**Background**

A food packer runs its own packing lines and pays for their repairs. Small wrapped products arrive scattered over a wide belt, and people put them into open cartons by hand. The packer needs a packaging pick and place cell that finds the products, picks them and sets them in the cartons.

**Goals**

- Load 80 products a minute, two shifts a day.
- Handle products 50 to 70 mm across and up to 45 mm high, with a payload of 1 kg.
- Fill cartons of 200 by 150 mm, up to 50 mm high, to within 4 mm.
- Let a failed handling unit be exchanged while the others stay in place. The new one must seat within 1 mm at full reach.
- Cost at most €180,000 to make, at 100 cells a year.

**Constraints**

- The cell stands in a line of modules: 2,500 mm wide, 3,000 mm deep, 2,500 mm high. Controls and screw heads may stand out 25 mm, and parts at the product belt and carton line may reach 150 mm into each neighbour. The neighbours close the sides.
- Product belt: 1,380 mm wide, top 995 mm above the floor, middle 437.5 mm behind the cell's middle, 0.4 m/s. Product centres lie at least 40 mm inside its edges.
- Carton line: 625 mm in front of the cell's middle, carton floors 905 mm above the floor. Cartons run on into the neighbours without a transfer.
- Mass up to 2,500 kg; at most 1 N/mm² on the floor under any foot.
- Supply: 400 V three-phase, 8 kW; air at 6 bar.
- Dry hall, 5 to 35 °C. No lubricant may reach the product.
- EN ISO 10218-2 and EN 60204-1.

The maker is a packaging machine builder with machining, sheet metal, welding, wiring and assembly. Regional suppliers offer castings, mouldings, extrusions, gears, composites, printed plastics and coatings.

---

### From the far belt edge to the cartons

The farthest product lies 437.5 + 690 − 40 = 1,087.5 mm behind the cell's middle, and the cartons run 625 mm in front of it. One handling unit would have to span 1,712 mm.

I use four equal SCARA arms under the roof, in two rows. The front pair stands 550 mm in front of the middle and loads the cartons. The rear pair stands 200 mm behind it and moves far products to the near side. A rear arm needs 1,087.5 − 200 = 887.5 mm of reach; links of 431.5 and 490 mm give 921.5 mm.

Each front arm makes 40 cycles a minute, so it has 1.5 s for each.

| Choice | Alternative | Why it loses |
|---|---|---|
| Four arms in two rows | Two long arms in front | Reach of 1,637 mm; the same tip mass has (1,637/921)² = 3.2 times the inertia |
| SCARA arms | Delta robots | An 888 mm working radius fans rods over the whole belt; rows 750 mm apart could not interleave |
| Lift in the column | Lift at the wrist | A 3.45 kg motor at 0.92 m adds 2.9 kg m² to an arm of about 7 |
| Self-driven carriers | Chain with pushers | All cartons stop while one waits for its last product |
| Cast aluminium links | Carbon fibre | Lay-up and bonded bearing seats cost too much for 400 arms a year; strength does not call for them |

### Four axes against a 1.5 s cycle

I estimate 30 kg on the lift, product included: forearm with the wrist's housing and stator 6 kg, the turning wrist and gripper 1 kg, product 1 kg, the rest near the column. The lift motor's rotor, the coupling and the screw act like another 8 kg.

The lift goes down 105 mm to the belt and 195 mm to the carton, each time and back. Done in 1.0 s, this takes 9.4 m/s². The rms force is √(294² + 357² × 2/3) = 414 N.

| Axis | Needs | Has |
|---|---|---|
| Shoulder | 90° in 0.5 s: 7 kg m² × 25 rad/s² = 175 N m, 143 rms | 4.9 N m motor, 40:1: 170 rated, 350 N m peak |
| Lift | 414 N rms | 2.4 N m motor, 32 mm lead: 420 rated, 1,250 N peak |
| Elbow | 144° in 0.5 s: about 1.4 kg m² × 40 rad/s² = 56 N m, 46 rms; the shoulder's pull on the forearm has to be added | 2.4 N m motor, 25:1: 54 rated, 75 N m peak |
| Wrist | about 0.4 N m for 180° in 0.25 s | direct drive, 2 N m rated |

The lift brake holds 4 N m × 2π / 0.032 m = 785 N against 294 N of weight.

A crossed-roller ring, 160 by 235 mm, carries the column. A hollow ball spline passes the shoulder's torque to the lifted arm. The elbow motor rides on the shoulder axis and drives the elbow through a shaft and a toothed belt, so its mass adds little swing inertia.

Two swings, two lift pairs and two 0.06 s grips add up to 2.1 s, so lifting and swinging must overlap by 0.6 s.

### Holding a kilogram by four fingers

A 25 mm air cylinder pulls a grooved spool up 6 mm and swings four fingers. The pads close from 82 to about 45 mm apart. With 230 N on the piston, each pad presses 230/4 × 16/49 = 19 N. At a friction of 0.5, four pads hold 38 N; lifting 1 kg at 9.4 m/s² takes 19 N.

The open fingers need room beside a 70 mm product that already lies in the carton. Backs that bulge to 106 mm across would leave 2 mm, less than the 2.8 mm of placing error. So the fingers have straight backs and are 6 mm thick from the bend down; with the tails of their pads they span 101 mm. The grip bends them there with 19 N × 21 mm = 400 N mm, which gives 400 / (10 × 6² / 6) = 7 N/mm². A swing at full reach can press one finger with 43 N, which gives 15 N/mm² there and, with 132 N on its heel, 132 × 10.7 / (10 × 6.4² / 6) = 21 N/mm² in the heel's arm; printed PA12 breaks at about 45 in one pull, so fatigue is still to be tested.

Without air the fingers open, and in a swing the product would fly off. A pressure switch in the air distributor therefore stops the arms below 5 bar, where the piston still has 186 N and the pads hold 30 N. A non-return valve in the inlet of each gripper valve keeps the gripper's air, and the valve stays switched on until the arms have stopped.

### Cartons and belt

Three carriers each hold three cartons in nests with 2 mm to spare on each side. They drive themselves along a rack and take power by induction, so no cable trails into the neighbours.

The belt's 150 mm roller turns at 380°/s, which gives 0.50 m/s. Two line cameras over the incoming end find the products.

### A stiff roof on four feet

Posts of 120 by 220 by 8 mm section carry a welded roof. When all four arms brake together at the end of a swing, each post takes about 7 kg m × 25 rad/s² = 175 N, and 100 N more from their torque; I allow 400 N. With feet that pivot and a stiff roof, the top moves 400 × 1,915³ / (3 × 210,000 × 12.2 × 10⁶) = 0.37 mm.

Should the cell rock on two feet at 2,500 kg, each carries 12.3 kN. The foot touches the floor over 139 mm, so the pressure is 0.81 N/mm². A 100 mm contact would give 1.56.

### What the pieces are made of

| Pieces | Material | Process and what it asks |
|---|---|---|
| Posts, roof frame | mild steel S235 | Sawn and welded; spacers under the roof are faced to level each arm |
| Cabinets, cladding | steel DC01 | Laser-cut, folded, powder-coated |
| Belt frame, scanner hood | stainless steel 304 | Laser-cut, folded |
| Drive housing, upper arm, forearm | aluminium A356 | Sand-cast with 1.5° draft; related seats cut in one set-up |
| Column, its base, riser and cap | aluminium 6061-T6 | Turned, with spigots for centring |
| Arm gears, inner shaft, elbow pin | alloy steel 42CrMo4 | Turned; gears hobbed, pinion hardened |
| Gripper hub, fingers | PA12 | Printed from powder, so new formats need no mould |
| Format plates | acetal (POM) | Routed from sheet |

Motors, reducers, bearings, ball screws, splines, door locks and cabinet units are bought.

### Cables that turn and rise

Power and controls sit in two roof cabinets. Cables run along two trays and drop to the arms. Two 18 mm tubes ride with each lift. The wrist's cable and air hose go down one, along the upper arm and through the hollow elbow pin. The loops above the roof hang free.

### Building and exchanging an arm

Frame and cabinets come first. Each drive unit is built on the bench, lifted on to two dowels and held by four M12 screws from below. Arm, track, product belt, doors and wiring follow.

For an exchange the arm comes off first, because the belt leaves too little height to lower the whole unit. The gripper is held by one set screw.

### Check against the brief

| Target | Verdict |
|---|---|
| 80 products a minute, two shifts | To be tested; the lift has only 1% of rated force in hand, and its load has to be weighed first, as 31 kg would need 427 N and a stronger motor |
| Products 50–70 mm across, 45 mm high | Met: 45–82 mm between pads, 53 mm under the spool's screw at the belt; the setting for the widest and tallest products grips them 5 mm higher, clear of the fingers' slope |
| 1 kg payload | To be tested; the grip covers the lift's 19 N, but a swing at full reach adds up to 43 N sideways |
| Cartons 200 × 150 × 50 mm | Nests of 204 × 154 mm fit, with 6 mm between carton and lowered gripper hub; with two 70 mm products in a carton, the open fingers leave (200 − 35 − 3 × 50.5) / 3 = 4.5 mm at each gap, less the carton's board, against 2.8 mm of placing error. The fingers' strength and the filling are to be tested |
| Within 4 mm | To be tested; gear play ±0.43, post 0.37 and nest 2 mm make 2.8 mm, and camera, elbow belt, carrier drive and the frame's ringing have to fit in the other 1.2 mm |
| Exchange, 1 mm | Missed as drawn; the dowels allow under 0.1 mm, but the plate's screws on the posts have 0.75 mm of play, so a jig on the bench sets each unit, and its encoder zero with it. But the arm is refitted in the cell, and its M8 screws let it turn on the hub by 0.5/49 × 921.5 = 9.4 mm at full reach; it needs dowels there, which aren't in the model yet |
| Module size | Met: 2,500 × 3,000 × 2,500 mm; stop button 19 mm proud, screw heads 2.2 mm, of 25 mm allowed |
| Reach into neighbours | Met: 130 mm with the belt fully tensioned |
| Belt and carton positions, 0.4 m/s | Met: belt top 918 + 75 + 2 = 995 mm, carton floor 890 + 20 − 5 = 905 mm; 0.50 m/s |
| Cartons run on into the neighbours | Missed: end plates close the track, and the model has no rail that runs on in their place. The joint of rail, rack and conductors has to be worked out with the neighbours: the rail ends 10 mm inside the cell's side, and 2,500 mm is 397.9 pitches of the rack, so the teeth of a like rack next door would stand 0.7 mm out of step |
| 2,500 kg | About 2,300 kg from the pieces' volumes and catalogue weights; to be weighed |
| Floor pressure | Met: 0.81 N/mm² |
| 400 V, 8 kW, 6 bar | Voltage and air met; power to be worked out over a cycle and tested, as the arm motors total 12.4 kW and share a 10 kW DC supply |
| Dry hall, 5 to 35 °C | To be tested |
| No lubricant on product | To be tested; seals and wipers are fitted, but the greased splines emerge above belt and cartons, and the model has no bellows round them |
| Standards | To be tested; doors stay locked until standstill |
| €180,000 at 100 a year | Not costed, which has to be done before release; cast links, planetary reducers and four equal arms serve it |

Weak spots that remain:

- The rear arms cannot load cartons. At carton depth their undersides would strike the belt, and the lift's end stop does not prevent it; a safely limited position in the drives does, and ends their lift at 110 mm. The front arms have the same limit over the belt, and one of 200 mm over the cartons, as the lift can travel 15 mm below its working depth.
- Work areas overlap, so monitored zones keep the arms apart. They must also hold the front arms, which reach 1,471 mm in front of the middle, off the glass at 1,400 mm.
- That the grippers hold until the arms have stopped after a loss of air is to be tested. A hose that bursts between valve and gripper still opens the fingers, and in a swing the product flies off. Fingers that a spring closes, or guards proven against the throw, are needed.
- The links' 4 mm walls are thin for sand casting; the foundry has yet to accept them, and thicker ones would load the lift.

design.py (build123d, millimetres) builds the pieces and their assembly, and ends with product, the parts list, where each made piece names the folder of its shop programs. Its other words: bodies: what moves as one, the first standing still; joins: how the copies of a body hold; joints: a tree, each at 0 in the pose drawn; stops: copies that meet at the end of a range; loops: pins that close a linkage; couples: gears, screws, belts and cables; cables: drawn only; order: each copy with the way it comes from, and how far; show: about six seconds of the product at work; yearly: how many are made in a year; spec: the ratings, loads, sizes and flows of such a product; drives: what moves each axis; tools: tool points with their payload. Part 1 of 5:

FILE: design.py
"""Picker station of a top-loading packaging line: four ceiling-hung SCARA arms, a product belt and three rail carriers."""

import math
from contextlib import contextmanager

from build123d import *


# ---- Frame
WIDTH, DEPTH, HEIGHT = 2500, 3000, 2500
POST_W, POST_D, POST_WALL = 120, 220, 8
POST_X, POST_Y = 1120, 1352
POST_IN, POST_OUT = POST_X - POST_W / 2, POST_X + POST_W / 2
POST_Z, PLATE_T = 165, 20
ROOF_Z, BEAM_H = 2055, 40
ROOF_TOP = ROOF_Z + BEAM_H
POST_L = ROOF_Z - PLATE_T - POST_Z
FOOT_X, FOOT_Y, FOOT_D, FOOT_H = 1130, 1380, 155, 50
FOOT_PLATE_W, FOOT_PLATE_D, FOOT_PLATE_T = 140, 250, 25
COUPLING_X, COUPLING_POCKET = (-40, 40), (30, 12, 3)
POST_BOLTS = [(x, y) for x in (-32, 32) for y in (-65, 65)]
KNEE_W, KNEE_WALL, KNEE_L, KNEE_BOLTS = 100, 6, 176, [(-32, 207), (32, 207)]  # a knee carries each post on to the girder
POST_CABLE_Z, DUCT_D, SLEEVE_HOLE, HEAD_HOLE = 700, 50, 40, 34
SWITCH_AT, SWITCH_SIZE, SHUT_OFF_AT, SHUT_OFF_SIZE, SUPPLY_EAR = (-1405, 880), (100, 120, 70), (-1425, 670), (50, 70, 50), 16  # on the rear left post
CLAD_T, CLAD_X, CLAD_Y, CLAD_Z, CLAD_TOP = 2, 1240, 1490, 185, 2040
CLAD_LIP, CLAD_SIDE, CLAD_NOTCH = 55, 150, 20
CLAD_SCREW_Y = 1446
CLAD_SCREW_Z = [325 + 266 * k for k in range(7)]
PANEL_X, PANEL_Z, PANEL_W, PANEL_H, PANEL_T = -1164, 1655, 80, 330, 3
LAMP_Z, STOP_Z, BUTTON_Z, BUTTON_HOLE = 1783, 1690, (1620, 1583, 1549), 22.3
RAIL_W, RAIL_H, RAIL_WALL, RAIL_L, RAIL_Z = 70, 120, 4, 2600, 140
RAIL_X = POST_IN - RAIL_W / 2
RAIL_PITCH, RAIL_HOLE = 125, 32
RAIL_BOLT_Y, RAIL_BOLT_Z = 1278, (195, 230)
UPRIGHT_D = 50
UPRIGHT_FOOT = RAIL_WALL + 0.4  # the foot stands clear of the rail's floor
END_BEAM_W, BEAM_WALL, CROSS_W, CROSS_L = 100, 4, 60, 2000
GIRDER_W, GIRDER_H, GIRDER_WALL, GIRDER_Y = 80, 200, 6, 1080
LONG_X, LONG_H, LONG_WALL = 520, 140, 5
RADIO_Z, RADIO_SIZE = ROOF_TOP + 70, (110, 70, 40)
DUCT_X, DUCT_W, DUCT_H, DUCT_WALL = 320, 60, 36, 3
TRAY_W, TRAY_H, TRAY_L, TRAY_T, TRAY_R = 160, 25, 2000, 1.5, 3
TRAY_Z = ROOF_TOP + LONG_H
CLAMP_Y, CLAMP_H, LANE_H = 900, 22, 12.5
LANES = {"shoulder": (62, 10), "board": (51, 6), "lift": (40, 10), "elbow": (28, 8), "wrist": (18, 6), "lock": (9, 6),
         "air 0": (-9, 6), "air 1": (-18, 6), "link": (-28, 8), "feed": (-41, 12), "bus": (-57, 14)}  # place in the tray, diameter

# ---- Doors
PIVOT_X, PIVOT_Y, PIVOT_Z = 1040, 1400, (167, 2012)
BLOCK_W, BLOCK_T, BUSH_FLANGE = 35, 20, 1
BLOCK_SCREWS = (-20, 32)
STRIP_STOP_Y, STRIP_STOP_W, STRIP_STOP_L = -20, 10, 1800  # the open door lies against a rubber strip on the post
STILE_Z = PIVOT_Z[0] + BLOCK_T + BUSH_FLANGE
STILE_L, STILE_W, STILE_NOSE, GROOVE_W, GROOVE_FLOOR = 1822, 24, 40, 10, 8
GLASS_BOLTS, GLASS_HOLE = [(-30, STILE_L / 2 + 425 * k) for k in range(-2, 3)], 12
GLASS_T, GLASS_Z, GLASS_TOP, GLASS_GAP = 8, 130, 2050, 4
DOOR_BAR_Z, DOOR_BAR_L, DOOR_BAR_W = 1153, 940, 15
DOOR_STOP_X, DOOR_STOP_W, DOOR_STOP_H, DOOR_STOP_SCREWS = 760, 60, 30, (-20, 20)
DOOR_STOP_Y, END_BEAM_Y = PIVOT_Y - (GLASS_T + DOOR_STOP_H) / 2, POST_Y + (POST_D - END_BEAM_W) / 2
LOCK_X, LOCK_W, LOCK_D, LOCK_H, LOCK_SCREWS = 60, 100, 40, 33, [(-35, 20), (35, 20)]  # behind the end beam, at the leaf's free edge
LOCK_BOLT_D, LOCK_THROW, STRIKE_W, STRIKE_WALL, TONGUE_T = 10, 12, 60, 3, 8
LOCK_Y = END_BEAM_Y - (END_BEAM_W + LOCK_D) / 2

# ---- Roof cabinets
CAB_T, CAB_R, CAB_FRONT, CAB_BACK, CAB_L = 2, 4, 1478, 1170, WIDTH - 4
FLAP_Z, FLAP_CREASE, FLAP_LEAN = 2070, 2205, 15
FLAP_SCREWS, LIP_SCREWS, LIP_W = (-1125, -375, 375, 1125), (-950, 0, 950), 35
MOUNT_T, MOUNT_STAND, MOUNT_Z, MOUNT_TOP, MOUNT_L = 3, 25, 2115, 2410, 2000
MOUNT_Y = CAB_BACK + CAB_T + MOUNT_STAND
UNIT_Z, UNIT_H, UNIT_EAR = 2255, 220, 18
UNIT_X = (-950, -LONG_X, -170, 170, LONG_X, 950)
CAB_PORT_Z, CAB_PORT_W, CAB_PORT_H = 2450, 150, 34
FAN_X, FAN_Z, FAN_W, FAN_CUT, FAN_D, FAN_DEPTH, GROMMET_WALL, ENTRY_D = 1130, 2385, 202, 177, 170, 87, 3, 25
EARTH_BAR_AT, EARTH_STUDS, EARTH_BAR_H, FLAP_EARTH_X, FRAME_EARTH_Y, LUG_T = (870, -270), (-50, 50), 8, 700, 1215, 1
CAB_BOLT_Y, PANEL_DUCT = 1250, (1210, 1440)

# ---- Arm: places and pose
ARM_X, ARM_Y = 712, (-550, 200)
UPPER_L, FORE_L = 431.5, 490  # the upper arm lets a toothed belt of 1080 go on slack
SHOULDER_RANGE, ELBOW_RANGE, WRIST_RANGE = 110, 160, 180
LIFT_RANGE, PICK_LIFT, PLACE_LIFT = (-210, 6), -105, -195  # from buffer to buffer; at the belt; on a carrier
ARMS = [(-1, 0, -3, -158), (-1, 1, 51, 155), (1, 0, -66, 116), (1, 1, -37, 91)]  # side, row, shoulder, elbow

# ---- Arm: head
HOUSING_Z, HOUSING_H, HOUSING_OUT, HOUSING_IN, HOUSING_HALF = 1715, 120, -205, 265, 160
HOUSING_R, HOUSING_WALL, HOUSING_FLOOR, DRAFT = (20, 45), 8, 10, 1.5
SLOPE, CAST_R = math.tan(math.radians(DRAFT)), 2.5
FLARE_H, FLARE_D, SEAL_D = 27, (232, 210), 200
LID_Z, LID_T = HOUSING_Z + HOUSING_H, 15
LID_TOP = LID_Z + LID_T
HANGERS = [(-75, -140), (-75, 140), (214, -140), (214, 140)]
HANGER_D = 28
LID_SCREWS, LID_DOWELS, DOWEL_SLOT = [(-186, -141), (-186, 141)], [(90, -146), (90, 146)], 4
MESH_THROW = 0.3  # the second dowel is an eccentric: it swings lid and pinion into mesh
BREATHER_Y, BREATHER_Z = (-110, 110), 1823
ROBOT_PLATE_Z, ROBOT_PLATE_T = 2004, 20
ROBOT_BOLTS = [(x, y) for x in (-128, 292) for y in (-200, 200)]
ROBOT_DOWELS, ROBOT_DOWEL_L = [(-88, -200), (252, 200)], 70
BOX_W, BOX_H, BOX_WALL, BOX_AT = 105, 87, 3, (-151, 106)
BOX_SCREWS, BOX_ENTRY_X, BOX_ENTRY = [(-40, -38), (40, 38)], -25, (50, 18)
BOARD_W, BOARD_L, BOARD_T, BOARD_AT, BOARD_LIFT = 60, 64, 1.6, (-146, 102), 10
BOARD_HOLES = [(x, y) for x in (-25, 25) for y in (-27, 27)]
BOARD_PLUG_X, BOARD_PLUGS = -20, (16, -2)  # supply, valve
VALVE_AT, VALVE_SCREWS, VALVE_H = (125, 0), [(0, -20), (0, 20)], 26
TERMINALS_AT, TERMINALS_H = (BOX_AT[0] - 5, -BOX_AT[1]), 24
RING_ID, RING_SPLIT, RING_OD, RING_H, RING_Z = 160, 196, 235, 25, 1745  # crossed-roller ring
RING_IN_PCD, RING_OUT_PCD = 174, 220
MODULE, GEAR_TEETH, PINION_TEETH, BACKLASH, TRACK_BACKLASH = 2, 120, 30, 0.02, 0.1  # backlash off each wheel
PINION_X = -MODULE * (GEAR_TEETH + PINION_TEETH) / 2
GEAR_Z, GEAR_H, GEAR_FACE = RING_Z + RING_H, 48, 26
PINION_Z, PINION_FACE = 1790, 30
STOP_R, BUFFER_R, BUFFER_ANGLE, BUFFER_D, STOP_H, NIPPLE_AT = 105, 122, 130, 54, 14, (30, -116)
SHOULDER_RATIO, ELBOW_RATIO = 10, 20

# ---- Arm: column and lift
COLUMN_D, COLUMN_ID, COLUMN_Z, COLUMN_FLARE = 175, 152, 1336, 186
COLUMN_L = RING_Z - COLUMN_Z
BASE_Z, BASE_H, BASE_PCD, BASE_SEAT = 1326, 60, 164, 153
PLUG_Z, COLLAR_Z, COLLAR_T = 1526, 1578, 25
SPLINE_D, SPLINE_BORE, SPLINE_Z, SPLINE_END = 50, 30, 1297, 45
NUT_D, NUT_FLANGE, NUT_L, NUT_Z, NUT_PCD = 80, 124, 125, 1343, 102
CARRIAGE_Z, CARRIAGE_H, CARRIAGE_D = 1698, 35, 148
SCREW_AT, SCREW_D, SCREW_LEAD, SCREW_Z, SCREW_TOP = (0, -55), 16, 32, 1379, 2040
WRIST_TUBE_AT, ELBOW_TUBE_AT, ELBOW_LEAD_AT = (57, 0), (-57, 0), (0, 57)  # two tubes ride with the lift and slide in the cap
TUBE_D, TUBE_WALL, TUBE_Z, TUBE_TOP, TUBE_BUSH_D, CONNECTOR_H = 18, 1, 1290, 2245, 22, 45
RISER_Z, RISER_H, RISER_FOOT, RISER_RIM, RISER_WAIST, RISER_ID = GEAR_Z + GEAR_H, 174, 37, 14, 158, 146
CAP_Z, CAP_H, CAP_D, CAP_PCD, CAP_SEAT = RISER_Z + RISER_H, 18, 186, 172, 160
CAP_TOP = CAP_Z + CAP_H
STOOL_H, COUPLING_Z, COUPLING_L, COUPLING_GRIP = 72, 2026, 40, 14
FIT, WIDE_FIT, TIGHT = 0.03, 0.12, 0.02  # play of a spigot, off the shaft, and of a wide one; interference of a bearing's outer ring

# ---- Arm: links
HUB_Z, HUB_H, HUB_D, HUB_PCD = 1285, 28, 170, 98
HUB_BOSS, GRIP_RING_D, GRIP_RING_H = (92, 40), 75, 20
HANDLE_L, HANDLE_D, HANDLE_KNOB, HANDLE_Z, HANDLE_SEAT = 122, 24, 32, 14, 83
UPPER_Z, UPPER_H, UPPER_R, BARREL_R, BARREL_H, LINK_WALL = 1203, 80, (70, 53), 56, 105, 4
UPPER_PAD = (66, HUB_Z - UPPER_Z)
BELLY_T, BELLY_EDGE, BELLY_PORT, BELLY_RIM, BELLY_FLOOR = 12, 8, 30, 12, 3
CLIP_GROOVE = (75, 2.65)  # for a DIN 472 ring in a bore of 72
BELLY_SCREWS = [(x, s * y) for x, y in ((-40, 50), (135, 58), (245, 54), (350, 50.5)) for s in (-1, 1)]
BELT_Z, BELT_W = 1228, 30
DRIVE_PULLEY_D, ELBOW_PULLEY_D = 24 * 8 / math.pi, 30 * 8 / math.pi
IDLER_AT, IDLER_THROW, IDLER_D, IDLER_Z, IDLER_HUB = (100, -17), 5, 22 * 8 / math.pi, 57, (20, 38)
SHAFT_D = 28  # bright bar
SHAFT_Z, SHAFT_END, SHAFT_END_L, SHAFT_GAP = 1226, 22, 41, 1  # the gap under the reducer takes up the lengths
SHAFT_TOP = CARRIAGE_Z + CARRIAGE_H - 3 - SHAFT_GAP + SHAFT_END_L
PIN_Z, PIN_THREAD, ROOT_BEARING_Z, ELBOW_BEARING_Z = 1213, 10, 1276, 1273
FORE_Z, FORE_R, FORE_H, FORE_TIP_H, CROWN_D = 1312, (52, 29), 68, 54, 58
PIN_FLANGE, PIN_PCD = 97, 78
HEAD_Z, HEAD_H, HEAD_R, HEAD_BORE = 1293, 88, 38, 58
FORE_SCREWS = [(x, s * y) for x, y in ((130, 39.5), (300, 31.5)) for s in (-1, 1)]
ELBOW_BUFFERS, ELBOW_BUFFER = [(411, -22.5), (411, 22.5)], (44, 20)  # they meet the arm hub at 162.5 degrees
FORE_COVER_T, HEAD_SLOT, HEAD_SLOT_L, HEAD_SCREWS = 2, 18, 40, (5, 40)

# ---- Arm: wrist and gripper
WRIST_D, WRIST_L, STATOR_D, STATOR_L, STATOR_Z = 64, 227, 54, 100, 1392
WRIST_PORT_Z, WRIST_PORT_D, SWIVEL_H, SWIVEL_PCD, SWIVEL_PILOT = 1340, 14, 25, 46, 3
CAP_SCREW_DROP = 7
SPINDLE_Z, AIR_Z, STUB_D, STUB_H, STUB_SEAL = 1228, 1280, 12, 12, 1.2
CYLINDER_Z, CYLINDER_D, CYLINDER_BORE, CYLINDER_FLANGE, CYLINDER_PCD, GRIP_STROKE = 1188, 30, 25, (46, 4), 38, 6
GRIP_HUB_Z, FINGER_R, FINGER_Z, FINGER_T, HEEL_R = 1156, 26, 1166, 10, 10
SPOOL_Z, SPOOL_H, SPOOL_RIM, TIP_Z, PAD_AT = 1157, 12, 2.75, 1110, (17, -49)

# ---- Track and carriers
TRACK_Y, TRACK_Z, TRACK_W, TRACK_H, TRACK_WALL = -625, 658, 110, 94, 10
TRACK_UPRIGHTS, TRACK_UPRIGHT_TOP, BRACKET_T, BRACKET_R = (-750, -500), 700, 5, 7
TRACK_HALF, TRACK_HOLES, TRACK_HOLE_Z = 1245, (-1165, -1140, 900, 1140, 1165), 720
TRACK_END_W, TRACK_END_T, DAMPER_Z, DAMPER_STROKE = 134, 10, 775, 16
BRACKET_SCREWS, BRACKET_SCREW_Z = (-14, 14), 736
GUIDE_Z, GUIDE_W, GUIDE_H, GUIDE_L = TRACK_Z + TRACK_H, 70, 34, 2480
GUIDE_SCREWS, RACK_SCREWS = range(-1200, 1201, 400), range(-1000, 1001, 500)
RACK_Y, RACK_W, RACK_PITCH_H, RUNNER_TEETH = 18, 16, 16, 22
RACK_Z = GUIDE_Z + GUIDE_H
CONDUCTORS, CONDUCTOR_Z, CONDUCTOR_D = (30, 75), 741, 12  # go and return, measured from the beam's rear wall
HOLDER_X, HOLDER_END_X, HOLDER_SCREWS, HOLDER_Z = range(-780, 781, 390), 1210, (-22, 22), 710
CONDUCTOR_L = 2 * HOLDER_END_X - 4
RUNNER_X, RUNNER_Z = 270, RACK_Z + RACK_PITCH_H + MODULE * RUNNER_TEETH / 2
CARRIERS = (-796, -6, 784)
SKIRT_Z, SKIRT_TOP, SKIRT_STEP, SKIRT_T = 755, 890, 796, 8
CARRIER_HALF, CARRIER_NOSE, CARRIER_W = 336, 190, 110
ROLLERS, ROLLER_Z = (-266, -198, 198, 266), GUIDE_Z + GUIDE_H / 2
WALL_T, WALL_Z = 12, 808
WALL_X = (-CARRIER_HALF + WALL_T / 2, CARRIER_NOSE - WALL_T / 2)
WALL_SCREW_Z, WALL_TOP_Y = (850, 876), (-25, 25)
DRIVE_SCREWS = [(-40, 822), (-4, 866)]
SPACER_X, SPACER_Z = (-308, -156, 32), 881
ONBOARD_X, ONBOARD_SCREWS, PICK_UP_X, PICK_UP_Z = (-230, -70), (-35, 35), 80, 815
STRIP_L, STRIP_H, STRIP_Z, STRIP_HOLES, WINDOW_T = 184, 14, 768, (-102, 102), 3
STRIP_BOARD_L, STRIP_BOARD_W, STRIP_PLUG_X = 216, 24, -70
FORMAT_L, FORMAT_W, FORMAT_T, FORMAT_X = 750, 310, 20, 0
NEST_X, NEST, SUCTION, NEST_R = (-240, 0, 240), (204, 154, 5), (80, 110, 3), 6  # for cartons of 200 by 150
BLOWER, SUCTION_PORTS, HOSE_Z = (130, 70, 70), [(0, -12), (240, 22)], 860
SLEEVE_D, SLEEVE_L, SLEEVE_FLANGE = 9, FORMAT_T - NEST[2] - 6.5, (13, 1.5)

# ---- Product belt and scanner
SIDE_Y, SIDE_Z, SIDE_TOP, SIDE_T, SIDE_R, SIDE_HALF, SIDE_FLANGE = (-300, 1175), 783, 992, 4, 5, 1050, 75
BELT_UPRIGHTS = (-250, 1125)
CONVEYOR_Y, CONVEYOR_IN = sum(SIDE_Y) / 2, SIDE_Y[1] - SIDE_Y[0] - 2 * SIDE_T
DRUM_X, DRUM_Z, DRUM_D, DRUM_ID, DRUM_L, DRUM_SHAFT = 1270, 918, 150, 144, 1386, 25
CROWN, CROWN_L, PRODUCT_BELT_W = 0.4, 350, 1380  # each end of a roller falls by the crown, which centres the belt
STIFFENER_W, STIFFENER_WALL, BAR_W = 40, 2, 40
BED_T, BED_R, BED_HALF, BED_SCREWS, BED_SCREW_Z = 3, 4, 925, range(-828, 829, 138), 964
BED_TOP = DRUM_Z + DRUM_D / 2
CHEEK_T, CHEEK_X, CHEEK_Z = 8, (940, 1350), (795, 990)
CHEEK_SCREWS = [(985, 964), (1030, 964), (985, 830)]
GEARBOX_SCREWS = [(DRUM_X + x, DRUM_Z + z) for x in (-44, 44) for z in (-44, 44)]
FLANGE_BOLTS, FLANGE_EAR, BEARING_HUB, MOTOR_HUB = (-38, 38), 11, (33.9, 27), (39.9, 115)
TAKE_UP, JACK_Z, JACK_W, JACK_L = (-10, 30), 860, 25, 90  # a jack screw pushes each cheek of the drive roller outward
JACK_X, JACK_TIP = SIDE_HALF - JACK_W - 6, SIDE_HALF - TAKE_UP[0] + 2
NIP_X, NIP_T, NIP_FORK, NIP_SCREWS = (1075, 1345), 30, (-55, 50), [(1110, -45), (1110, 45)]
GUARD_L, GUARD_W, GUARD_T, GUARD_SCREWS = 890, 40, 10, (-350, 350)
SCAN_X, SCAN_W, SCAN_Z, SCAN_TOP, SCAN_R, SCAN_T = 1212, 180, 1098, 1381, 25, 1.5
SCAN_KNOB, SCAN_SLOTS, SCAN_SLOT, SCAN_SLOT_Z = (-210, 1335), (-525, -175, 175, 525), (320, 10), 1120
LEG_T, LEG_SCREWS = 3, GEARBOX_SCREWS[:2]
BAR_AT, LIGHT_AT, CAMERAS, HOOD_SCREWS = (1167, SCAN_TOP - SCAN_T - 20), (1260, 1130), (-350, 350), (-600, 600)

# ---- Standard sizes
PITCH = {3: 0.5, 4: 0.7, 5: 0.8, 6: 1, 8: 1.25, 10: 1.5, 12: 1.75, 16: 2, 24: 3}
CLEAR = {3: 3.4, 4: 4.5, 5: 5.5, 6: 6.6, 8: 9, 10: 11, 12: 13.5, 16: 17.5}
HEAD = {3: 5.5, 4: 7, 5: 8.5, 6: 10, 8: 13, 10: 16, 12: 18, 16: 24}
SINK = {4: 8, 5: 9, 6: 11, 8: 15, 10: 18, 12: 20, 16: 25}
KEY_AF = {3: 2.5, 4: 3, 5: 4, 6: 5, 8: 6, 10: 8, 12: 10, 16: 14}
BUTTON = {4: (7.6, 2.2, 2.5), 5: (9.5, 2.75, 3), 6: (10.5, 3.3, 4), 8: (14, 4.4, 5)}
CLINCH = {4: (5.4, 7.9, 2), 5: (6.4, 8.7, 2), 6: (8.7, 11, 4)}  # hole, body, its height
STANDOFF_D = 7.1
BEARINGS = {"608": (8, 22, 7), "6001": (12, 28, 8), "6002": (15, 32, 9), "6005": (25, 47, 12), "3207": (35, 72, 27)}  # a seat drawn at a ring's own size is a light press fit, k5 or K7
LEAD_IN, KEY_ROOM = 0.5, 0.3
# servo flanges: frame, pilot, bolt circle, screw, shaft, shaft length, key width, key height over the shaft
FLANGE_72, FLANGE_80, FLANGE_100 = (72, 60, 75, 5, 14, 30, 0, 0), (80, 70, 90, 5, 19, 35, 6, 2.5), (100, 95, 115, 8, 19, 40, 6, 2.5)
SHOULDER_MOTOR_L, LIFT_MOTOR_L, ELBOW_MOTOR_L = 190, 190, 145
# planetary reducers: body, length, output pilot, its bolt circle
REDUCER_90, REDUCER_80 = (90, 93, 68, 80), (80, 100, 60, 126)
REDUCER_EAR = (16, 10)  # the smaller one stands on four ears

UP, DOWN, LEFT, RIGHT, FRONT, BACK = (0, 0, 1), (0, 0, -1), (-1, 0, 0), (1, 0, 0), (0, -1, 0), (0, 1, 0)
STANDS, HANGS = (Align.CENTER, Align.CENTER, Align.MIN), (Align.CENTER, Align.CENTER, Align.MAX)


# ---- Features that many pieces share
def circle_of(pcd, count, start=0.0, centre=(0, 0)):
    turns = [math.radians(start + 360 * k / count) for k in range(count)]
    return [(centre[0] + pcd / 2 * math.cos(a), centre[1] + pcd / 2 * math.sin(a)) for a in turns]


def facing(way, points):
    """Places on a face that looks along way: for holes, and for the screws in them."""
    return [Plane(origin=p, z_dir=way, x_dir=BACK if abs(way[0]) > 0.5 else RIGHT).location for p in points]


def on_top(z, points=((0, 0),)):
    return facing(UP, [(x, y, z) for x, y in points])


def under(z, points=((0, 0),)):
    return facing(DOWN, [(x, y, z) for x, y in points])


def hole(places, d, depth):
    with Locations(*places):
        Cylinder(d / 2, depth, align=HANGS, mode=Mode.SUBTRACT)


def seat(places, d, depth):
    """A fitted bore with a lead-in."""
    hole(places, d, depth)
    with Locations(*places):
        Cone(d / 2, d / 2 + LEAD_IN, LEAD_IN, align=HANGS, mode=Mode.SUBTRACT)


def tapped(places, d, screw_in):
    """A blind thread, two pitches deeper than the screw goes, drilled three more."""
    hole(places, d, screw_in + 2 * PITCH[d])
    hole(places, round(d - PITCH[d] + 0.01, 1), screw_in + 5 * PITCH[d])


def reamed(places, d, depth):
    """A blind hole for a dowel, with the drill's point."""
    hole(places, d, depth)
    with Locations(*places), Locations((0, 0, -depth)):
        Cone(0, d / 2, 0.3 * d, align=HANGS, mode=Mode.SUBTRACT)


def sunk(places, d, depth):
    """A clearance hole, counterbored for a cap screw."""
    hole(places, CLEAR[d], depth)
    hole(places, SINK[d], d + 0.5)


def block(x, y, z, mode=Mode.ADD):
    with Locations((sum(x) / 2, sum(y) / 2, sum(z) / 2)):
        Box(abs(x[1] - x[0]), abs(y[1] - y[0]), abs(z[1] - z[0]), mode=mode)


def boss(places, d, height, mode=Mode.ADD):
    with Locations(*places):
        Cylinder(d / 2, height, align=STANDS, mode=mode)


def cast_boss(places, d, height, mode=Mode.ADD):
    """A boss with draft, d across at its free end, which lies at the place."""
    with Locations(*places):
        Cone(d / 2 + height * SLOPE, d / 2, height, align=HANGS, mode=mode)


def creases(part, hollow):
    """The sharp edges of a casting that lie in a corner, or those of a core that stand out."""
    faces, found = [(face, face.edges()) for face in part.faces()], []
    for edge in part.edges():
        normals = [face.normal_at(edge @ 0.5) for face, rim in faces if any(edge.is_same(e) for e in rim)]
        if len(normals) == 2 and normals[0].get_angle(normals[1]) > 25 and part.is_inside(edge @ 0.5 + (normals[0] - normals[1]).normalized() * 0.2) == hollow:
            found.append(edge)
    return found


def turned(outer, inner=(), start=0.0, lead=LEAD_IN):
    """Half section of a round piece from steps (diameter, up to z), with its corners broken."""
    def steps(rows):
        return [p for (d, z), low in zip(rows, [start] + [r[1] for r in rows]) for p in ((d / 2, low), (d / 2, z))]
    points, rim = steps(outer) + steps(inner or [(0, outer[-1][1])])[::-1], []
    for a, b, c in zip(points[-1:] + points, points, points[1:] + points[:1]):
        u, v = Vector(a) - Vector(b), Vector(c) - Vector(b)
        if lead and b[0] > 0 and u.cross(v).Z < 0 and min(u.length, v.length) > 2.2 * lead:
            rim += [tuple(Vector(b) + w.normalized() * lead)[:2] for w in (u, v)]
        else:
            rim.append(b)
    with BuildSketch(Plane.XZ) as section:
        Polygon(*rim, align=None)
    return section.sketch


def tube_section(w, h, wall, plane=Plane.XY):
    with BuildSketch(plane) as section:
        RectangleRounded(w, h, 1.5 * wall)
        RectangleRounded(w - 2 * wall, h - 2 * wall, 0.5 * wall, mode=Mode.SUBTRACT)
    return section.sketch


def folded(path, t, r, plane=Plane.XY):
    """Section of a bent sheet whose outer face follows path, turning left at each bend."""
    ways = [(Vector(b) - Vector(a)).normalized() for a, b in zip(path, path[1:])]
    sides = [Vector(-w.Y, w.X) for w in ways]
    shifts = [(a + b) / (1 + a.dot(b)) for a, b in zip(sides[:1] + sides, sides + sides[-1:])]
    inner = [tuple(Vector(p) + s * t)[:2] for p, s in zip(path, shifts)]
    with BuildSketch(plane) as section:
        with BuildLine():
            FilletPolyline(*path, radius=r + t)
            FilletPolyline(*inner, radius=r)
            Line(path[0], inner[0])
            Line(path[-1], inner[-1])
        make_face()
    return section.sketch


def link_plan(r0, r1, length, z):
    """Two circles and their tangents."""
    s = (r0 - r1) / length
    c = math.sqrt(1 - s * s)
    with BuildSketch(Plane.XY.offset(z)) as plan:
        with BuildLine():
            root = ThreePointArc((r0 * s, r0 * c), (-r0, 0), (r0 * s, -r0 * c))
            tip = ThreePointArc((length + r1 * s, -r1 * c), (length + r1, 0), (length + r1 * s, r1 * c))
            Line(root @ 1, tip @ 0)
            Line(tip @ 1, root @ 0)
        make_face()
    return plan.sketch


def gear_section(teeth, z, backlash=BACKLASH):
    """Involute teeth of 20 degrees, one of them on +x."""
    pitch = MODULE * teeth / 2
    base, root, tip = pitch * math.cos(math.radians(20)), pitch - 1.25 * MODULE, pitch + MODULE
    def half(r):
        a = math.acos(min(base / r, 1))
        return (math.pi * MODULE - 2 * backlash) / (4 * pitch) + math.tan(math.radians(20)) - math.radians(20) - math.tan(a) + a
    def spot(k, r, side):
        a = 2 * math.pi * k / teeth + side * half(r)
        return Vector(r * math.cos(a), r * math.sin(a), z)
    edges = []
    for k in range(teeth):
        edges += [Edge.make_three_point_arc(*(spot(k, r, -1) for r in (root, pitch, tip))), Edge.make_line(spot(k, tip, -1), spot(k, tip, 1)),
                  Edge.make_three_point_arc(*(spot(k, r, 1) for r in (tip, pitch, root))), Edge.make_line(spot(k, root, 1), spot(k + 1, root, -1))]
    return Face(Wire(edges))


def keyseat(d, z, length, w, depth):
    """The outline of a DIN 6885 key on the +x side of a shaft, at the floor of its seat."""
    with BuildSketch(Plane.YZ.offset(d / 2 - depth)) as slot:
        with Locations((0, z)):
            SlotOverall(length, w, rotation=90)
    return slot.sketch


def keyway(d, w, over, z):
    block((0, d / 2 + over + KEY_ROOM), (-w / 2, w / 2), z, Mode.SUBTRACT)


# ---- Frame: a post stands on z = 0 with its outer side toward +x and its front toward -y
def make_post_right():
    inside = -POST_W / 2
    with BuildPart() as post:
        extrude(tube_section(POST_W, POST_D, POST_WALL), POST_L)
        hole(facing(LEFT, [(inside, POST_Y - CLAD_SCREW_Y, z - POST_Z) for z in CLAD_SCREW_Z]), 6, POST_WALL)
        hole(facing(LEFT, [(inside, POST_Y - RAIL_BOLT_Y, z - POST_Z) for z in RAIL_BOLT_Z]), CLEAR[10], POST_WALL)
        hole(facing(LEFT, [(inside, POST_Y - PIVOT_Y + y, z + BLOCK_T / 2 - POST_Z) for y in BLOCK_SCREWS for z in PIVOT_Z]), 6, POST_WALL)
        hole(facing(BACK, [(0, POST_D / 2, POST_CABLE_Z - POST_Z)]), ENTRY_D, POST_WALL)  # cable entry
    return post.part


def make_post_left():
    with BuildPart() as post:
        add(mirror(make_post_right(), Plane.YZ, mode=Mode.PRIVATE))
    return post.part


def ears(at, size):
    """Where the two screws of a unit on the supply post lie, as y and z."""
    return [(at[0], at[1] + s * (size[1] + SUPPLY_EAR) / 2) for s in (-1, 1)]


SUPPLY_SCREWS = ears(SWITCH_AT, SWITCH_SIZE) + ears(SHUT_OFF_AT, SHUT_OFF_SIZE)


def make_supply_post():
    """A right post that also carries the main switch and the air's shut-off valve."""
    with BuildPart() as post:
        add(make_post_right())
        for spots, d in ((SUPPLY_SCREWS, 5), ([SWITCH_AT, SHUT_OFF_AT], ENTRY_D)):
            hole(facing(RIGHT, [(POST_W / 2, POST_Y + y, z - POST_Z) for y, z in spots]), d, POST_WALL)
    return post.part


def make_knee():
    """Along x, mitred at both ends; the long side toward +y."""
    with BuildPart() as knee:
        extrude(tube_section(KNEE_W, KNEE_W, KNEE_WALL, Plane.YZ), KNEE_L, both=True)
        for s in (-1, 1):
            split(bisect_by=Plane((s * KNEE_L / 2, 0, 0), z_dir=(s, -1, 0)), keep=Keep.BOTTOM)
    return knee.part


def make_foot_plate():
    front, (length, width, depth) = FOOT_Y - CLAD_Y + 5, COUPLING_POCKET
    with BuildPart() as plate:
        with BuildSketch():
            with Locations((0, front + FOOT_PLATE_D / 2)):
                RectangleRounded(FOOT_PLATE_W, FOOT_PLATE_D, 4)
        extrude(amount=FOOT_PLATE_T)
        hole(on_top(FOOT_PLATE_T), 24, FOOT_PLATE_T)  # M24 for the foot
        with BuildSketch(Plane.XZ.offset(-front)), Locations(*[(x, FOOT_PLATE_T / 2) for x in COUPLING_X]):
            SlotOverall(length, width)  # for the keys of the coupling bar to the next module
        extrude(amount=-depth, mode=Mode.SUBTRACT)
        tapped(facing(FRONT, [(x, front + depth, FOOT_PLATE_T / 2) for x in COUPLING_X]), 10, 15)
    return plate.part


def make_head_plate():
    length = POST_D / 2 + POST_Y - GIRDER_Y + GIRDER_W / 2
    with BuildPart() as plate:
        with BuildSketch():
            with Locations((0, (length - POST_D) / 2)):
                RectangleRounded(POST_W, length, 1.5 * POST_WALL)
            Circle(DUCT_D / 2, mode=Mode.SUBTRACT)
        extrude(amount=PLATE_T)
        hole(on_top(PLATE_T, POST_BOLTS + KNEE_BOLTS), 16, PLATE_T)
    return plate.part


CLAD_PATH = [(POST_IN - CLAD_T, -CLAD_Y + CLAD_LIP), (POST_IN - CLAD_T, -CLAD_Y), (CLAD_X, -CLAD_Y), (CLAD_X, -CLAD_Y + CLAD_SIDE)]
CLAD_PATH = [(x - POST_X, y + POST_Y) for x, y in CLAD_PATH]


def make_cladding_right():
    lip, side = CLAD_PATH[0][0], CLAD_PATH[-1][0]
    with BuildPart() as cladding:
        extrude(folded(CLAD_PATH, CLAD_T, CLAD_T), CLAD_TOP - CLAD_Z, dir=UP)
        for x in (lip, side):
            block((x - 15, x + 15), (-POST_D, POST_D), (0, CLAD_NOTCH), Mode.SUBTRACT)
        hole(facing(LEFT, [(lip, POST_Y - CLAD_SCREW_Y, z - CLAD_Z) for z in CLAD_SCREW_Z]), CLEAR[6], CLAD_T)
    return cladding.part


def make_cladding_left():
    with BuildPart() as cladding:
        add(mirror(make_cladding_right(), Plane.YZ, mode=Mode.PRIVATE))
        hole(facing(FRONT, [(PANEL_X + POST_X, POST_Y - CLAD_Y, z - CLAD_Z) for z in (LAMP_Z, STOP_Z, *BUTTON_Z)]), BUTTON_HOLE, CLAD_T)
    return cladding.part


def make_button_panel():
    with BuildPart() as panel:
        with BuildSketch():
            RectangleRounded(PANEL_W, PANEL_H, 4)
        extrude(amount=PANEL_T)
        hole(on_top(PANEL_T, [(0, z - PANEL_Z) for z in (LAMP_Z, STOP_Z, *BUTTON_Z)]), BUTTON_HOLE, PANEL_T)  # 22 mm devices after IEC 60947-5-1
    return panel.part


def make_side_rail():
    """Along y, the post side toward +x."""
    grid = [(0, RAIL_PITCH * k) for k in range(-10, 11)]
    bolts = [(y, z - RAIL_Z) for y in (-RAIL_BOLT_Y, RAIL_BOLT_Y) for z in RAIL_BOLT_Z]
    with BuildPart() as rail:
        extrude(tube_section(RAIL_W, RAIL_H, RAIL_WALL, Plane.XZ.shift_origin((0, 0, RAIL_H / 2))), RAIL_L / 2, both=True)
        hole(on_top(RAIL_H, grid), RAIL_HOLE, RAIL_WALL)
        hole(under(0, grid), CLEAR[12], RAIL_WALL)
        hole(facing(RIGHT, [(RAIL_W / 2, y, z) for y, z in bolts]), CLEAR[10], RAIL_WALL)
        hole(facing(LEFT, [(-RAIL_W / 2, y, z) for y, z in bolts]), SINK[10], RAIL_WALL)  # for the key
    return rail.part


def make_upright(top):
    length = top - RAIL_Z - UPRIGHT_FOOT
    with BuildPart() as upright:
        revolve(turned([(RAIL_HOLE - 0.1, RAIL_H - UPRIGHT_FOOT), (UPRIGHT_D, length)], lead=1))  # its screw draws the shoulder down on the rail, whose floor springs up to the foot
        tapped(under(0) + on_top(length), 12, 21)
    return upright.part


def make_track_upright():
    return make_upright(TRACK_UPRIGHT_TOP)


def make_belt_upright():
    return make_upright(SIDE_Z)


def make_side_beam():
    with BuildPart() as beam:
        Box(POST_W, 2 * POST_Y + POST_D, BEAM_H, align=STANDS)
        hole(on_top(BEAM_H, [(x, s * (POST_Y - y)) for s in (-1, 1) for x, y in POST_BOLTS + KNEE_BOLTS]), CLEAR[16], BEAM_H)
        hole(on_top(BEAM_H, [(0, -POST_Y), (0, POST_Y)]), SLEEVE_HOLE, BEAM_H)
        tapped(on_top(BEAM_H, [(0, -FRAME_EARTH_Y), (0, FRAME_EARTH_Y)]), 6, 9)
        tapped(on_top(BEAM_H, [(0, -CAB_BOLT_Y), (0, CAB_BOLT_Y)]), 10, 14)
    return beam.part


def make_end_beam():
    with BuildPart() as beam:
        extrude(tube_section(END_BEAM_W, BEAM_H, BEAM_WALL, Plane.YZ.shift_origin((0, 0, BEAM_H / 2))), POST_IN, both=True)
        hole(under(0, [(s * DOOR_STOP_X + x, END_BEAM_Y - DOOR_STOP_Y) for s in (-1, 1) for x in DOOR_STOP_SCREWS]), 4, BEAM_WALL)
        hole(facing(BACK, [(s * LOCK_X + x, END_BEAM_W / 2, z) for s in (-1, 1) for x, z in LOCK_SCREWS]), 5, BEAM_WALL)
    return beam.part


def make_roof_tube(length, high, wall):
    with BuildPart() as beam:
        extrude(tube_section(GIRDER_W, high, wall, Plane.YZ.shift_origin((0, 0, high / 2))), length / 2, both=True)
    return beam.part


def make_girder():
    with BuildPart() as girder:
        add(make_roof_tube(2 * POST_X + POST_W - 20, GIRDER_H, GIRDER_WALL))
        hole(facing(BACK, [(x, GIRDER_W / 2, z - ROOF_TOP) for x, z in ears((0, RADIO_Z), RADIO_SIZE)]), 5, GIRDER_WALL)
    return girder.part


def make_ceiling_beam():
    with BuildPart() as beam:
        add(make_roof_tube(2 * GIRDER_Y - GIRDER_W, LONG_H, LONG_WALL))
        hole(on_top(LONG_H, [(-CLAMP_Y, 0), (CLAMP_Y, 0)]), 5, LONG_WALL)
    return beam.part


def make_cross_beam():
    with BuildPart() as beam:
        Box(CROSS_L, CROSS_W, BEAM_H, align=STANDS)
        hole(on_top(BEAM_H, [(s * (ARM_X - x), 0) for s in (-1, 1) for x, _ in ROBOT_BOLTS[::2]]), 12, BEAM_H)
        hole(on_top(BEAM_H, [(x, 0) for x in range(-250, 251, 50)]), 18, BEAM_H)  # grid for fittings
        reamed(under(0, [(s * (ARM_X - x), 0) for s, (x, _) in zip((-1, 1), ROBOT_DOWELS)]), 10, ROBOT_PLATE_Z + ROBOT_DOWEL_L - ROOF_Z)
        tapped(under(0, [(-DUCT_X, 0), (DUCT_X, 0)]), 6, 9)
    return beam.part


CROSS_Y = [y + dy for y in ARM_Y for _, dy in ROBOT_BOLTS[:2]]
DUCT_L, DUCT_Y = CROSS_Y[-1] - CROSS_Y[0] + CROSS_W + 20, (CROSS_Y[0] + CROSS_Y[-1]) / 2


def make_ceiling_rail():
    with BuildPart() as rail:
        extrude(tube_section(DUCT_W, DUCT_H, DUCT_WALL, Plane.XZ.shift_origin((0, 0, DUCT_H / 2))), DUCT_L / 2, both=True)
        hole(on_top(DUCT_H, [(0, y - DUCT_Y) for y in CROSS_Y]), CLEAR[6], DUCT_WALL)
        hole(under(0, [(0, y - DUCT_Y) for y in CROSS_Y]), 14, DUCT_WALL)
    return rail.part


TRAY_PATH = [(-TRAY_W / 2, TRAY_H), (-TRAY_W / 2, 0), (TRAY_W / 2, 0), (TRAY_W / 2, TRAY_H)]


def make_cable_tray():
    with BuildPart() as tray:
        extrude(folded(TRAY_PATH, TRAY_T, TRAY_R, Plane.XZ), TRAY_L / 2, both=True)
        with BuildSketch():
            with GridLocations(110, 150, 2, 13):
                SlotOverall(60, 10, rotation=90)
        extrude(amount=TRAY_T, mode=Mode.SUBTRACT)
        hole(on_top(TRAY_T, [(0, -CLAMP_Y), (0, CLAMP_Y)]), 7, TRAY_T)
    return tray.part


def make_cable_clamp():
    with BuildPart() as clamp:
        Box(TRAY_W - 16, 20, CLAMP_H, align=STANDS)
        for x, d in LANES.values():
            hole(facing(FRONT, [(x, -10, LANE_H)]), d, 20)
        hole(on_top(CLAMP_H), CLEAR[5], CLAMP_H)
    return clamp.part


# ---- Doors: the pivot on the z axis, the leaf toward -x, the post toward +x
def make_pivot_block():
    post = POST_IN - PIVOT_X
    with BuildPart() as pivot:
        block((post - BLOCK_W, post), (-30, 45), (-BLOCK_T / 2, BLOCK_T / 2))
        hole(on_top(BLOCK_T / 2), 12, BLOCK_T)
        hole(facing(LEFT, [(post - BLOCK_W, y, 0) for y in BLOCK_SCREWS]), CLEAR[6], BLOCK_W)
    return pivot.part


STILE_SECTION = [(STILE_W / 2, -STILE_W / 2), (STILE_W / 2, STILE_W / 2), (-STILE_NOSE, STILE_W / 2), (-STILE_NOSE, GROOVE_W / 2), (-GROOVE_FLOOR, GROOVE_W / 2),
                 (-GROOVE_FLOOR, -GROOVE_W / 2), (-STILE_NOSE, -GROOVE_W / 2), (-STILE_NOSE, -STILE_W / 2)]


def make_door_stile():
    with BuildPart() as stile:
        with BuildSketch():
            Polygon(*STILE_SECTION, align=None)
        extrude(amount=STILE_L)
        reamed(under(0) + on_top(STILE_L), 10, 20)
        for s, d in ((1, CLEAR[6]), (-1, 6)):
            hole(facing((0, s, 0), [(x, s * STILE_W / 2, z) for x, z in GLASS_BOLTS]), d, STILE_W / 2)
    return stile.part


def make_door_glass():
    with BuildPart() as glass:
        block((GLASS_GAP - PIVOT_X, -STILE_NOSE), (-GLASS_T / 2, GLASS_T / 2), (GLASS_Z - STILE_Z, GLASS_TOP - STILE_Z))
        block((-STILE_NOSE, -GROOVE_FLOOR), (-GLASS_T / 2, GLASS_T / 2), (12, STILE_L - 12))
        hole(facing(BACK, [(x, GLASS_T / 2, z) for x, z in GLASS_BOLTS]), GLASS_HOLE, GLASS_T)
    return glass.part


def make_door_bar():
    with BuildPart() as bar:
        Box(DOOR_BAR_L, DOOR_BAR_W, DOOR_BAR_W)
    return bar.part


def make_door_stop():
    with BuildPart() as stop:
        Box(DOOR_STOP_W, DOOR_STOP_H, DOOR_STOP_H, align=HANGS)
        hole(under(-DOOR_STOP_H, [(x, 0) for x in DOOR_STOP_SCREWS]), CLEAR[4], DOOR_STOP_H)
    return stop.part


def make_door_lock():
    """Round its bolt; the end beam lies toward -y."""
    with BuildPart() as lock:
        Box(LOCK_W, LOCK_D, LOCK_H, align=STANDS)
        boss(facing(BACK, [(0, LOCK_D / 2, LOCK_H / 2)]), 24, 14)  # escape knob
        hole(under(0), LOCK_BOLT_D + 0.1, 5)
        hole(under(5), LOCK_BOLT_D + 4.2, LOCK_THROW + 4)
        hole(facing(BACK, [(x, LOCK_D / 2, z) for x, z in LOCK_SCREWS]), CLEAR[5], LOCK_D)
    return lock.part


def make_door_strike():
    """It straddles the glass, whose top edge lies on z = 0."""
    half, bolt = GLASS_T / 2 + STRIKE_WALL, PIVOT_Y - LOCK_Y
    with BuildPart() as strike:
        block((-STRIKE_W / 2, STRIKE_W / 2), (-half, half), (-30, STRIKE_WALL))
        block((-STRIKE_W / 2, STRIKE_W / 2), (0, bolt + 14), (STRIKE_WALL - TONGUE_T, STRIKE_WALL))
        Box(STRIKE_W, GLASS_T + 0.1, 30, align=HANGS, mode=Mode.SUBTRACT)
        hole(on_top(STRIKE_WALL, [(0, bolt)]), LOCK_BOLT_D + 0.6, TONGUE_T)
    return strike.part


# ---- Roof cabinets: along x, the flap toward -y, z = 0 on the roof frame, y = 0 at the back wall
CAB_D, CAB_H = CAB_FRONT - CAB_BACK, HEIGHT - CAB_T - ROOF_TOP
CAB_PATH = [(-CAB_D, 0), (0, 0), (0, CAB_H), (-CAB_D, CAB_H)]
FLAP_Y = CAB_BACK - DEPTH / 2
FLAP_PATH = [(FLAP_Y + 60, CAB_H + CAB_T), (FLAP_Y + FLAP_LEAN, CAB_H + CAB_T), (FLAP_Y, FLAP_CREASE - ROOF_TOP), (FLAP_Y, FLAP_Z - ROOF_TOP), (FLAP_Y + LIP_W, FLAP_Z - ROOF_TOP)]
MOUNT_PATH = [(0, MOUNT_TOP - ROOF_TOP), (-MOUNT_STAND, MOUNT_TOP - ROOF_TOP), (-MOUNT_STAND, MOUNT_Z - ROOF_TOP), (0, MOUNT_Z - ROOF_TOP)]
UNIT_SCREWS = [(x, UNIT_Z + s * (UNIT_H + UNIT_EAR) / 2 - ROOF_TOP) for x in UNIT_X for s in (-1, 1)]
FAN_SPOTS, LOCK_ENTRIES = [(s * FAN_X, FAN_Z - ROOF_TOP) for s in (-1, 1)], [(s * LOCK_X, CAB_BACK - LOCK_Y) for s in (-1, 1)]
FLAP_TOP_SPOTS, FLAP_LIP_SPOTS = [(x, FLAP_Y + 45) for x in FLAP_SCREWS], [(x, FLAP_Y + LIP_W - 5) for x in LIP_SCREWS]
LIP_Z, PANEL_ENTRY = FLAP_Z - ROOF_TOP, (-PANEL_DUCT[0], CAB_BACK - PANEL_DUCT[1])
BAR_STUDS, FLAP_EARTH, FRAME_EARTH = [(EARTH_BAR_AT[0] + x, EARTH_BAR_AT[1]) for x in EARTH_STUDS], (FLAP_EARTH_X, FLAP_Y + 14), (POST_X, CAB_BACK - FRAME_EARTH_Y)


def make_cabinet_body():
    posts = [(s * POST_X, CAB_BACK - POST_Y) for s in (-1, 1)]
    with BuildPart() as body:
        extrude(folded(CAB_PATH, CAB_T, CAB_R, Plane.YZ), CAB_L / 2, both=True)
        hole(under(0, posts), DUCT_D, CAB_T)
        hole(under(0, [(u + x, v + y) for u, v in posts for x, y in POST_BOLTS] + [FRAME_EARTH]), HEAD_HOLE, CAB_T)
        hole(under(0, [PANEL_ENTRY, *LOCK_ENTRIES]), ENTRY_D, CAB_T)
        hole(under(0, BAR_STUDS), 6, CAB_T)
        hole(under(0, FLAP_LIP_SPOTS), STANDOFF_D, CAB_T)
        hole(under(0, [(s * POST_X, CAB_BACK - CAB_BOLT_Y) for s in (-1, 1)]), CLEAR[10], CAB_T)
        hole(on_top(CAB_H, FLAP_TOP_SPOTS), CLINCH[4][0], CAB_T)
        with BuildSketch(Plane.XZ):
            with Locations(*[(x, CAB_PORT_Z - ROOF_TOP) for x in (-LONG_X, LONG_X)]):
                SlotOverall(CAB_PORT_W, CAB_PORT_H)
            with Locations(*FAN_SPOTS):
                RectangleRounded(FAN_CUT, FAN_CUT, 1)
        extrude(amount=CAB_T, mode=Mode.SUBTRACT)
    return body.part


def make_cabinet_end():
    with BuildPart() as wall:
        with BuildSketch(Plane.YZ):
            Polygon((0, 0), (0, CAB_H), (FLAP_Y + FLAP_LEAN + 5, CAB_H), (FLAP_Y + 3, FLAP_CREASE - ROOF_TOP), (FLAP_Y + 3, 0), align=None)
        extrude(amount=CAB_T / 2, both=True)
    return wall.part


def make_cabinet_flap():
    with BuildPart() as flap:
        extrude(folded(FLAP_PATH, CAB_T, CAB_R, Plane.YZ), WIDTH / 2, both=True)
        hole(on_top(CAB_H + CAB_T, FLAP_TOP_SPOTS) + under(LIP_Z, FLAP_LIP_SPOTS), 5, CAB_T)
        hole(under(LIP_Z, [FLAP_EARTH]), 6, CAB_T)
    return flap.part


def make_mounting_plate():
    with BuildPart() as plate:
        extrude(folded(MOUNT_PATH, MOUNT_T, MOUNT_T, Plane.YZ), MOUNT_L / 2, both=True)
        hole(facing(FRONT, [(x, -MOUNT_STAND, z) for x, z in UNIT_SCREWS]), CLINCH[5][0], MOUNT_T)
    return plate.part


def make_cabinet_unit(width, depth):
    """A book-format unit with its back on z = 0 and its terminals toward +y."""
    with BuildPart() as unit:
        Box(width, UNIT_H + 2 * UNIT_EAR, 3, align=STANDS)
        Box(width, UNIT_H, depth, align=STANDS)
        block((4 - width / 2, width / 2 - 4), (UNIT_H / 2, UNIT_H / 2 + 4), (70, 100))  # plug-in terminals
        with Locations((0, 0, depth)), GridLocations(0, 16, 1, 5):
            Box(width - 20, 6, 6, mode=Mode.SUBTRACT)  # vents
        hole(on_top(3, [(0, s * (UNIT_H + UNIT_EAR) / 2) for s in (-1, 1)]), CLEAR[5], 3)
    return unit.part


def make_filter_fan(depth):
    """It snaps into a square cut-out."""
    with BuildPart() as fan:
        Box(FAN_W, FAN_W, 5, align=STANDS)
        with BuildSketch():
            RectangleRounded(FAN_CUT - 0.6, FAN_CUT - 0.6, 3)
            RectangleRounded(FAN_CUT - 3.6, FAN_CUT - 3.6, 1.5, mode=Mode.SUBTRACT)
        extrude(amount=-25)
        with PolarLocations(FAN_CUT / 2, 4), Locations((0, 0, -CAB_T)):
            Box(1.2, 30, 3, align=HANGS)  # catches
        boss(under(0), FAN_D, depth)
        with Locations((0, 0, 5)), GridLocations(0, 18, 1, 9):
            Box(FAN_D, 8, 6, mode=Mode.SUBTRACT)
    return fan.part


def make_wall_unit(size):
    """A case with its back on z = 0 and an ear above and below."""
    width, high, depth = size
    with BuildPart() as unit:
        Box(width, high, depth, align=STANDS)
        chamfer(unit.edges().group_by(Axis.Z)[-1], 4)
        Box(30, high + 2 * SUPPLY_EAR, 3, align=STANDS)
        hole(on_top(3, ears((0, 0), size)), CLEAR[5], 3)
    return unit.part


def make_lockable_unit(size, dial):
    """Its handle, with an eye for padlocks, stands toward -x."""
    face, middle = -size[0] / 2, size[2] / 2
    with BuildPart() as unit:
        add(make_wall_unit(size))
        boss(facing(LEFT, [(face, 0, middle)]), dial, 6)
        block((face - 30, face), (2 - dial / 2, dial / 2 - 2), (middle - 6, middle + 6))
        hole(on_top(middle + 6, [(face - 18, dial / 4)]), 8, 12)
        boss(under(0), ENTRY_D - 0.3, POST_WALL + 4)  # gland through the post's wall
    return unit.part


def make_cable_bush(d, length):
    return make_stepped([(d, 0), (d + 4, 5)], [(d - 3, 5)], -length)


def make_earth_bar():
    with BuildPart() as bar:
        Box(120, 12, EARTH_BAR_H, align=STANDS)
        hole(on_top(EARTH_BAR_H, [(x, 0) for x in EARTH_STUDS]), CLEAR[6], EARTH_BAR_H)
    return bar.part


def make_earth_lug():
    with BuildPart() as lug:
        with BuildSketch(), Locations((3, 0)):
            SlotOverall(18, 12)
        extrude(amount=LUG_T)
        boss(on_top(LUG_T, [(9.5, 0)]), 4.5, 10)
        hole(on_top(LUG_T), 6.4, LUG_T)
    return lug.part

def make_grommet(length, width, wall=CAB_T):
    """For a slot or hole in a wall whose outer face lies on z = 0."""
    with BuildPart() as grommet:
        for z, high, lip in ((0, 2, GROMMET_WALL), (-wall, wall, 0), (-wall - 2, 2, 0.6)):  # flange, neck and barb
            with BuildSketch(Plane.XY.offset(z)):
                for more, mode in ((2 * lip, Mode.ADD), (-2 * GROMMET_WALL, Mode.SUBTRACT)):
                    SlotOverall(length + more, width + more, mode=mode) if length > width else Circle((width + more) / 2, mode=mode)
            extrude(amount=high)
    return grommet.part


def make_panel_device(head):
    """A 22 mm device with a short body; head: steps (diameter, up to z) before the panel."""
    with BuildPart() as device:
        revolve(turned([(22, 0), *head], start=-22))
    return device.part


def make_status_lamp():
    with BuildPart() as lamp:
        Box(76, 72, 6, align=STANDS)
        boss(under(0), 22, 22)
    return lamp.part


def make_levelling_foot():
    with BuildPart() as foot:
        revolve(turned([(FOOT_D, FOOT_H), (24, 200)], lead=0))
        fillet(foot.edges().filter_by(GeomType.CIRCLE).group_by(SortBy.RADIUS)[-1], 8)
    return foot.part


# ---- Track: along x, z = 0 at each piece's underside
TRACK_END_SCREWS = [(s * y, z) for s in (-1, 1) for y, z in ((18, TRACK_H - TRACK_WALL / 2), (50, TRACK_H - TRACK_WALL / 2), (50, TRACK_WALL / 2))]
DAMPERS = [(s * (CARRIER_W - SKIRT_T) / 2, DAMPER_Z - TRACK_Z) for s in (-1, 1)]
HOLDER_THREADS = [x + dx for x in (-HOLDER_END_X, *HOLDER_X, HOLDER_END_X) for dx in HOLDER_SCREWS]


def make_track_beam():
    with BuildPart() as beam:
        with BuildSketch(Plane.YZ):
            with Locations((0, TRACK_H / 2)):
                Rectangle(TRACK_W, TRACK_H)
                Rectangle(TRACK_W - 2 * TRACK_WALL, TRACK_H - 2 * TRACK_WALL, mode=Mode.SUBTRACT)
        extrude(amount=TRACK_HALF, both=True)
        hole(on_top(TRACK_H, [(x, 0) for x in GUIDE_SCREWS]), 6, TRACK_WALL)
        hole(facing(FRONT, [(x, -TRACK_W / 2, TRACK_HOLE_Z - TRACK_Z) for x in TRACK_HOLES]), 6, TRACK_WALL)  # for fittings
        hole(facing(BACK, [(x, TRACK_W / 2, HOLDER_Z - TRACK_Z) for x in HOLDER_THREADS]), 5, TRACK_WALL)
        for s in (-1, 1):
            hole(facing((0, s, 0), [(k * RAIL_X + x, s * TRACK_W / 2, BRACKET_SCREW_Z - TRACK_Z) for k in (-1, 1) for x in BRACKET_SCREWS]), 6, TRACK_WALL)
            tapped(facing((s, 0, 0), [(s * TRACK_HALF, y, z) for y, z in TRACK_END_SCREWS]), 5, 15)
    return beam.part


BRACKET_REACH = TRACK_Y - TRACK_UPRIGHTS[0] - TRACK_W / 2
BRACKET_PATH = [(-UPRIGHT_D / 2, 0), (BRACKET_REACH, 0), (BRACKET_REACH, 48)]


def make_track_bracket():
    with BuildPart() as bracket:
        extrude(folded(BRACKET_PATH, BRACKET_T, BRACKET_R, Plane.YZ), UPRIGHT_D / 2, both=True)
        hole(under(0), CLEAR[12], BRACKET_T)
        hole(facing(BACK, [(x, BRACKET_REACH, BRACKET_SCREW_Z - TRACK_UPRIGHT_TOP) for x in BRACKET_SCREWS]), 7, BRACKET_T)
    return bracket.part


def make_track_end():
    with BuildPart() as plate:
        with BuildSketch():
            RectangleRounded(TRACK_END_W, SKIRT_STEP - TRACK_Z, 3, align=(Align.CENTER, Align.MIN))
        extrude(amount=TRACK_END_T)
        hole(on_top(TRACK_END_T, TRACK_END_SCREWS), CLEAR[5], TRACK_END_T)
        hole(on_top(TRACK_END_T, DAMPERS), 14, TRACK_END_T)  # M14x1.5
    return plate.part


def make_conductor_holder(width, blind=False):
    """Its back on y = 0 and its screws on z = 0; the two at the ends are blind."""
    high = CONDUCTOR_Z - HOLDER_Z
    with BuildPart() as holder:
        block((-30, 30), (0, 6), (-10, high - 8))
        block((-width / 2, width / 2), (0, CONDUCTORS[1] + 12), (-10 if blind else 10, high + 9))
        hole(facing(BACK, [(x, 6, 0) for x in HOLDER_SCREWS]), CLEAR[5], 6)
        for s in (-1, 1):
            hole(facing((s, 0, 0), [(s * width / 2, y, high) for y in CONDUCTORS]), CONDUCTOR_D + 0.1, width / 2 - 2 * blind)
    return holder.part


def make_guide_rail():
    """A hardened rail with a vee raceway above and below each row of rollers."""
    low, high = GUIDE_H / 2 - 9.05, GUIDE_H / 2 + 9.35  # the rollers run on the lower one, and the upper one only keeps them down
    with BuildPart() as rail:
        Box(GUIDE_L, GUIDE_W, GUIDE_H, align=STANDS)
        with BuildSketch(Plane.YZ):
            Polygon((21, low), (23, low), (29, low - 2), (35, low), (35, high), (29, high + 2), (23, high), (21, high), align=None)
            mirror(about=Plane.YZ)
        extrude(amount=GUIDE_L / 2, both=True, mode=Mode.SUBTRACT)
        for spots, d in ((on_top(GUIDE_H, [(x, 0) for x in GUIDE_SCREWS]), 6), (under(0, [(x, RACK_Y - 3) for x in RACK_SCREWS]), 5)):
            hole(spots, d + 1.5, GUIDE_H)  # wide, for the rail's length
            hole(spots, SINK[d] + 1, d + 0.5)
    return rail.part


RACK_GAPS = 391
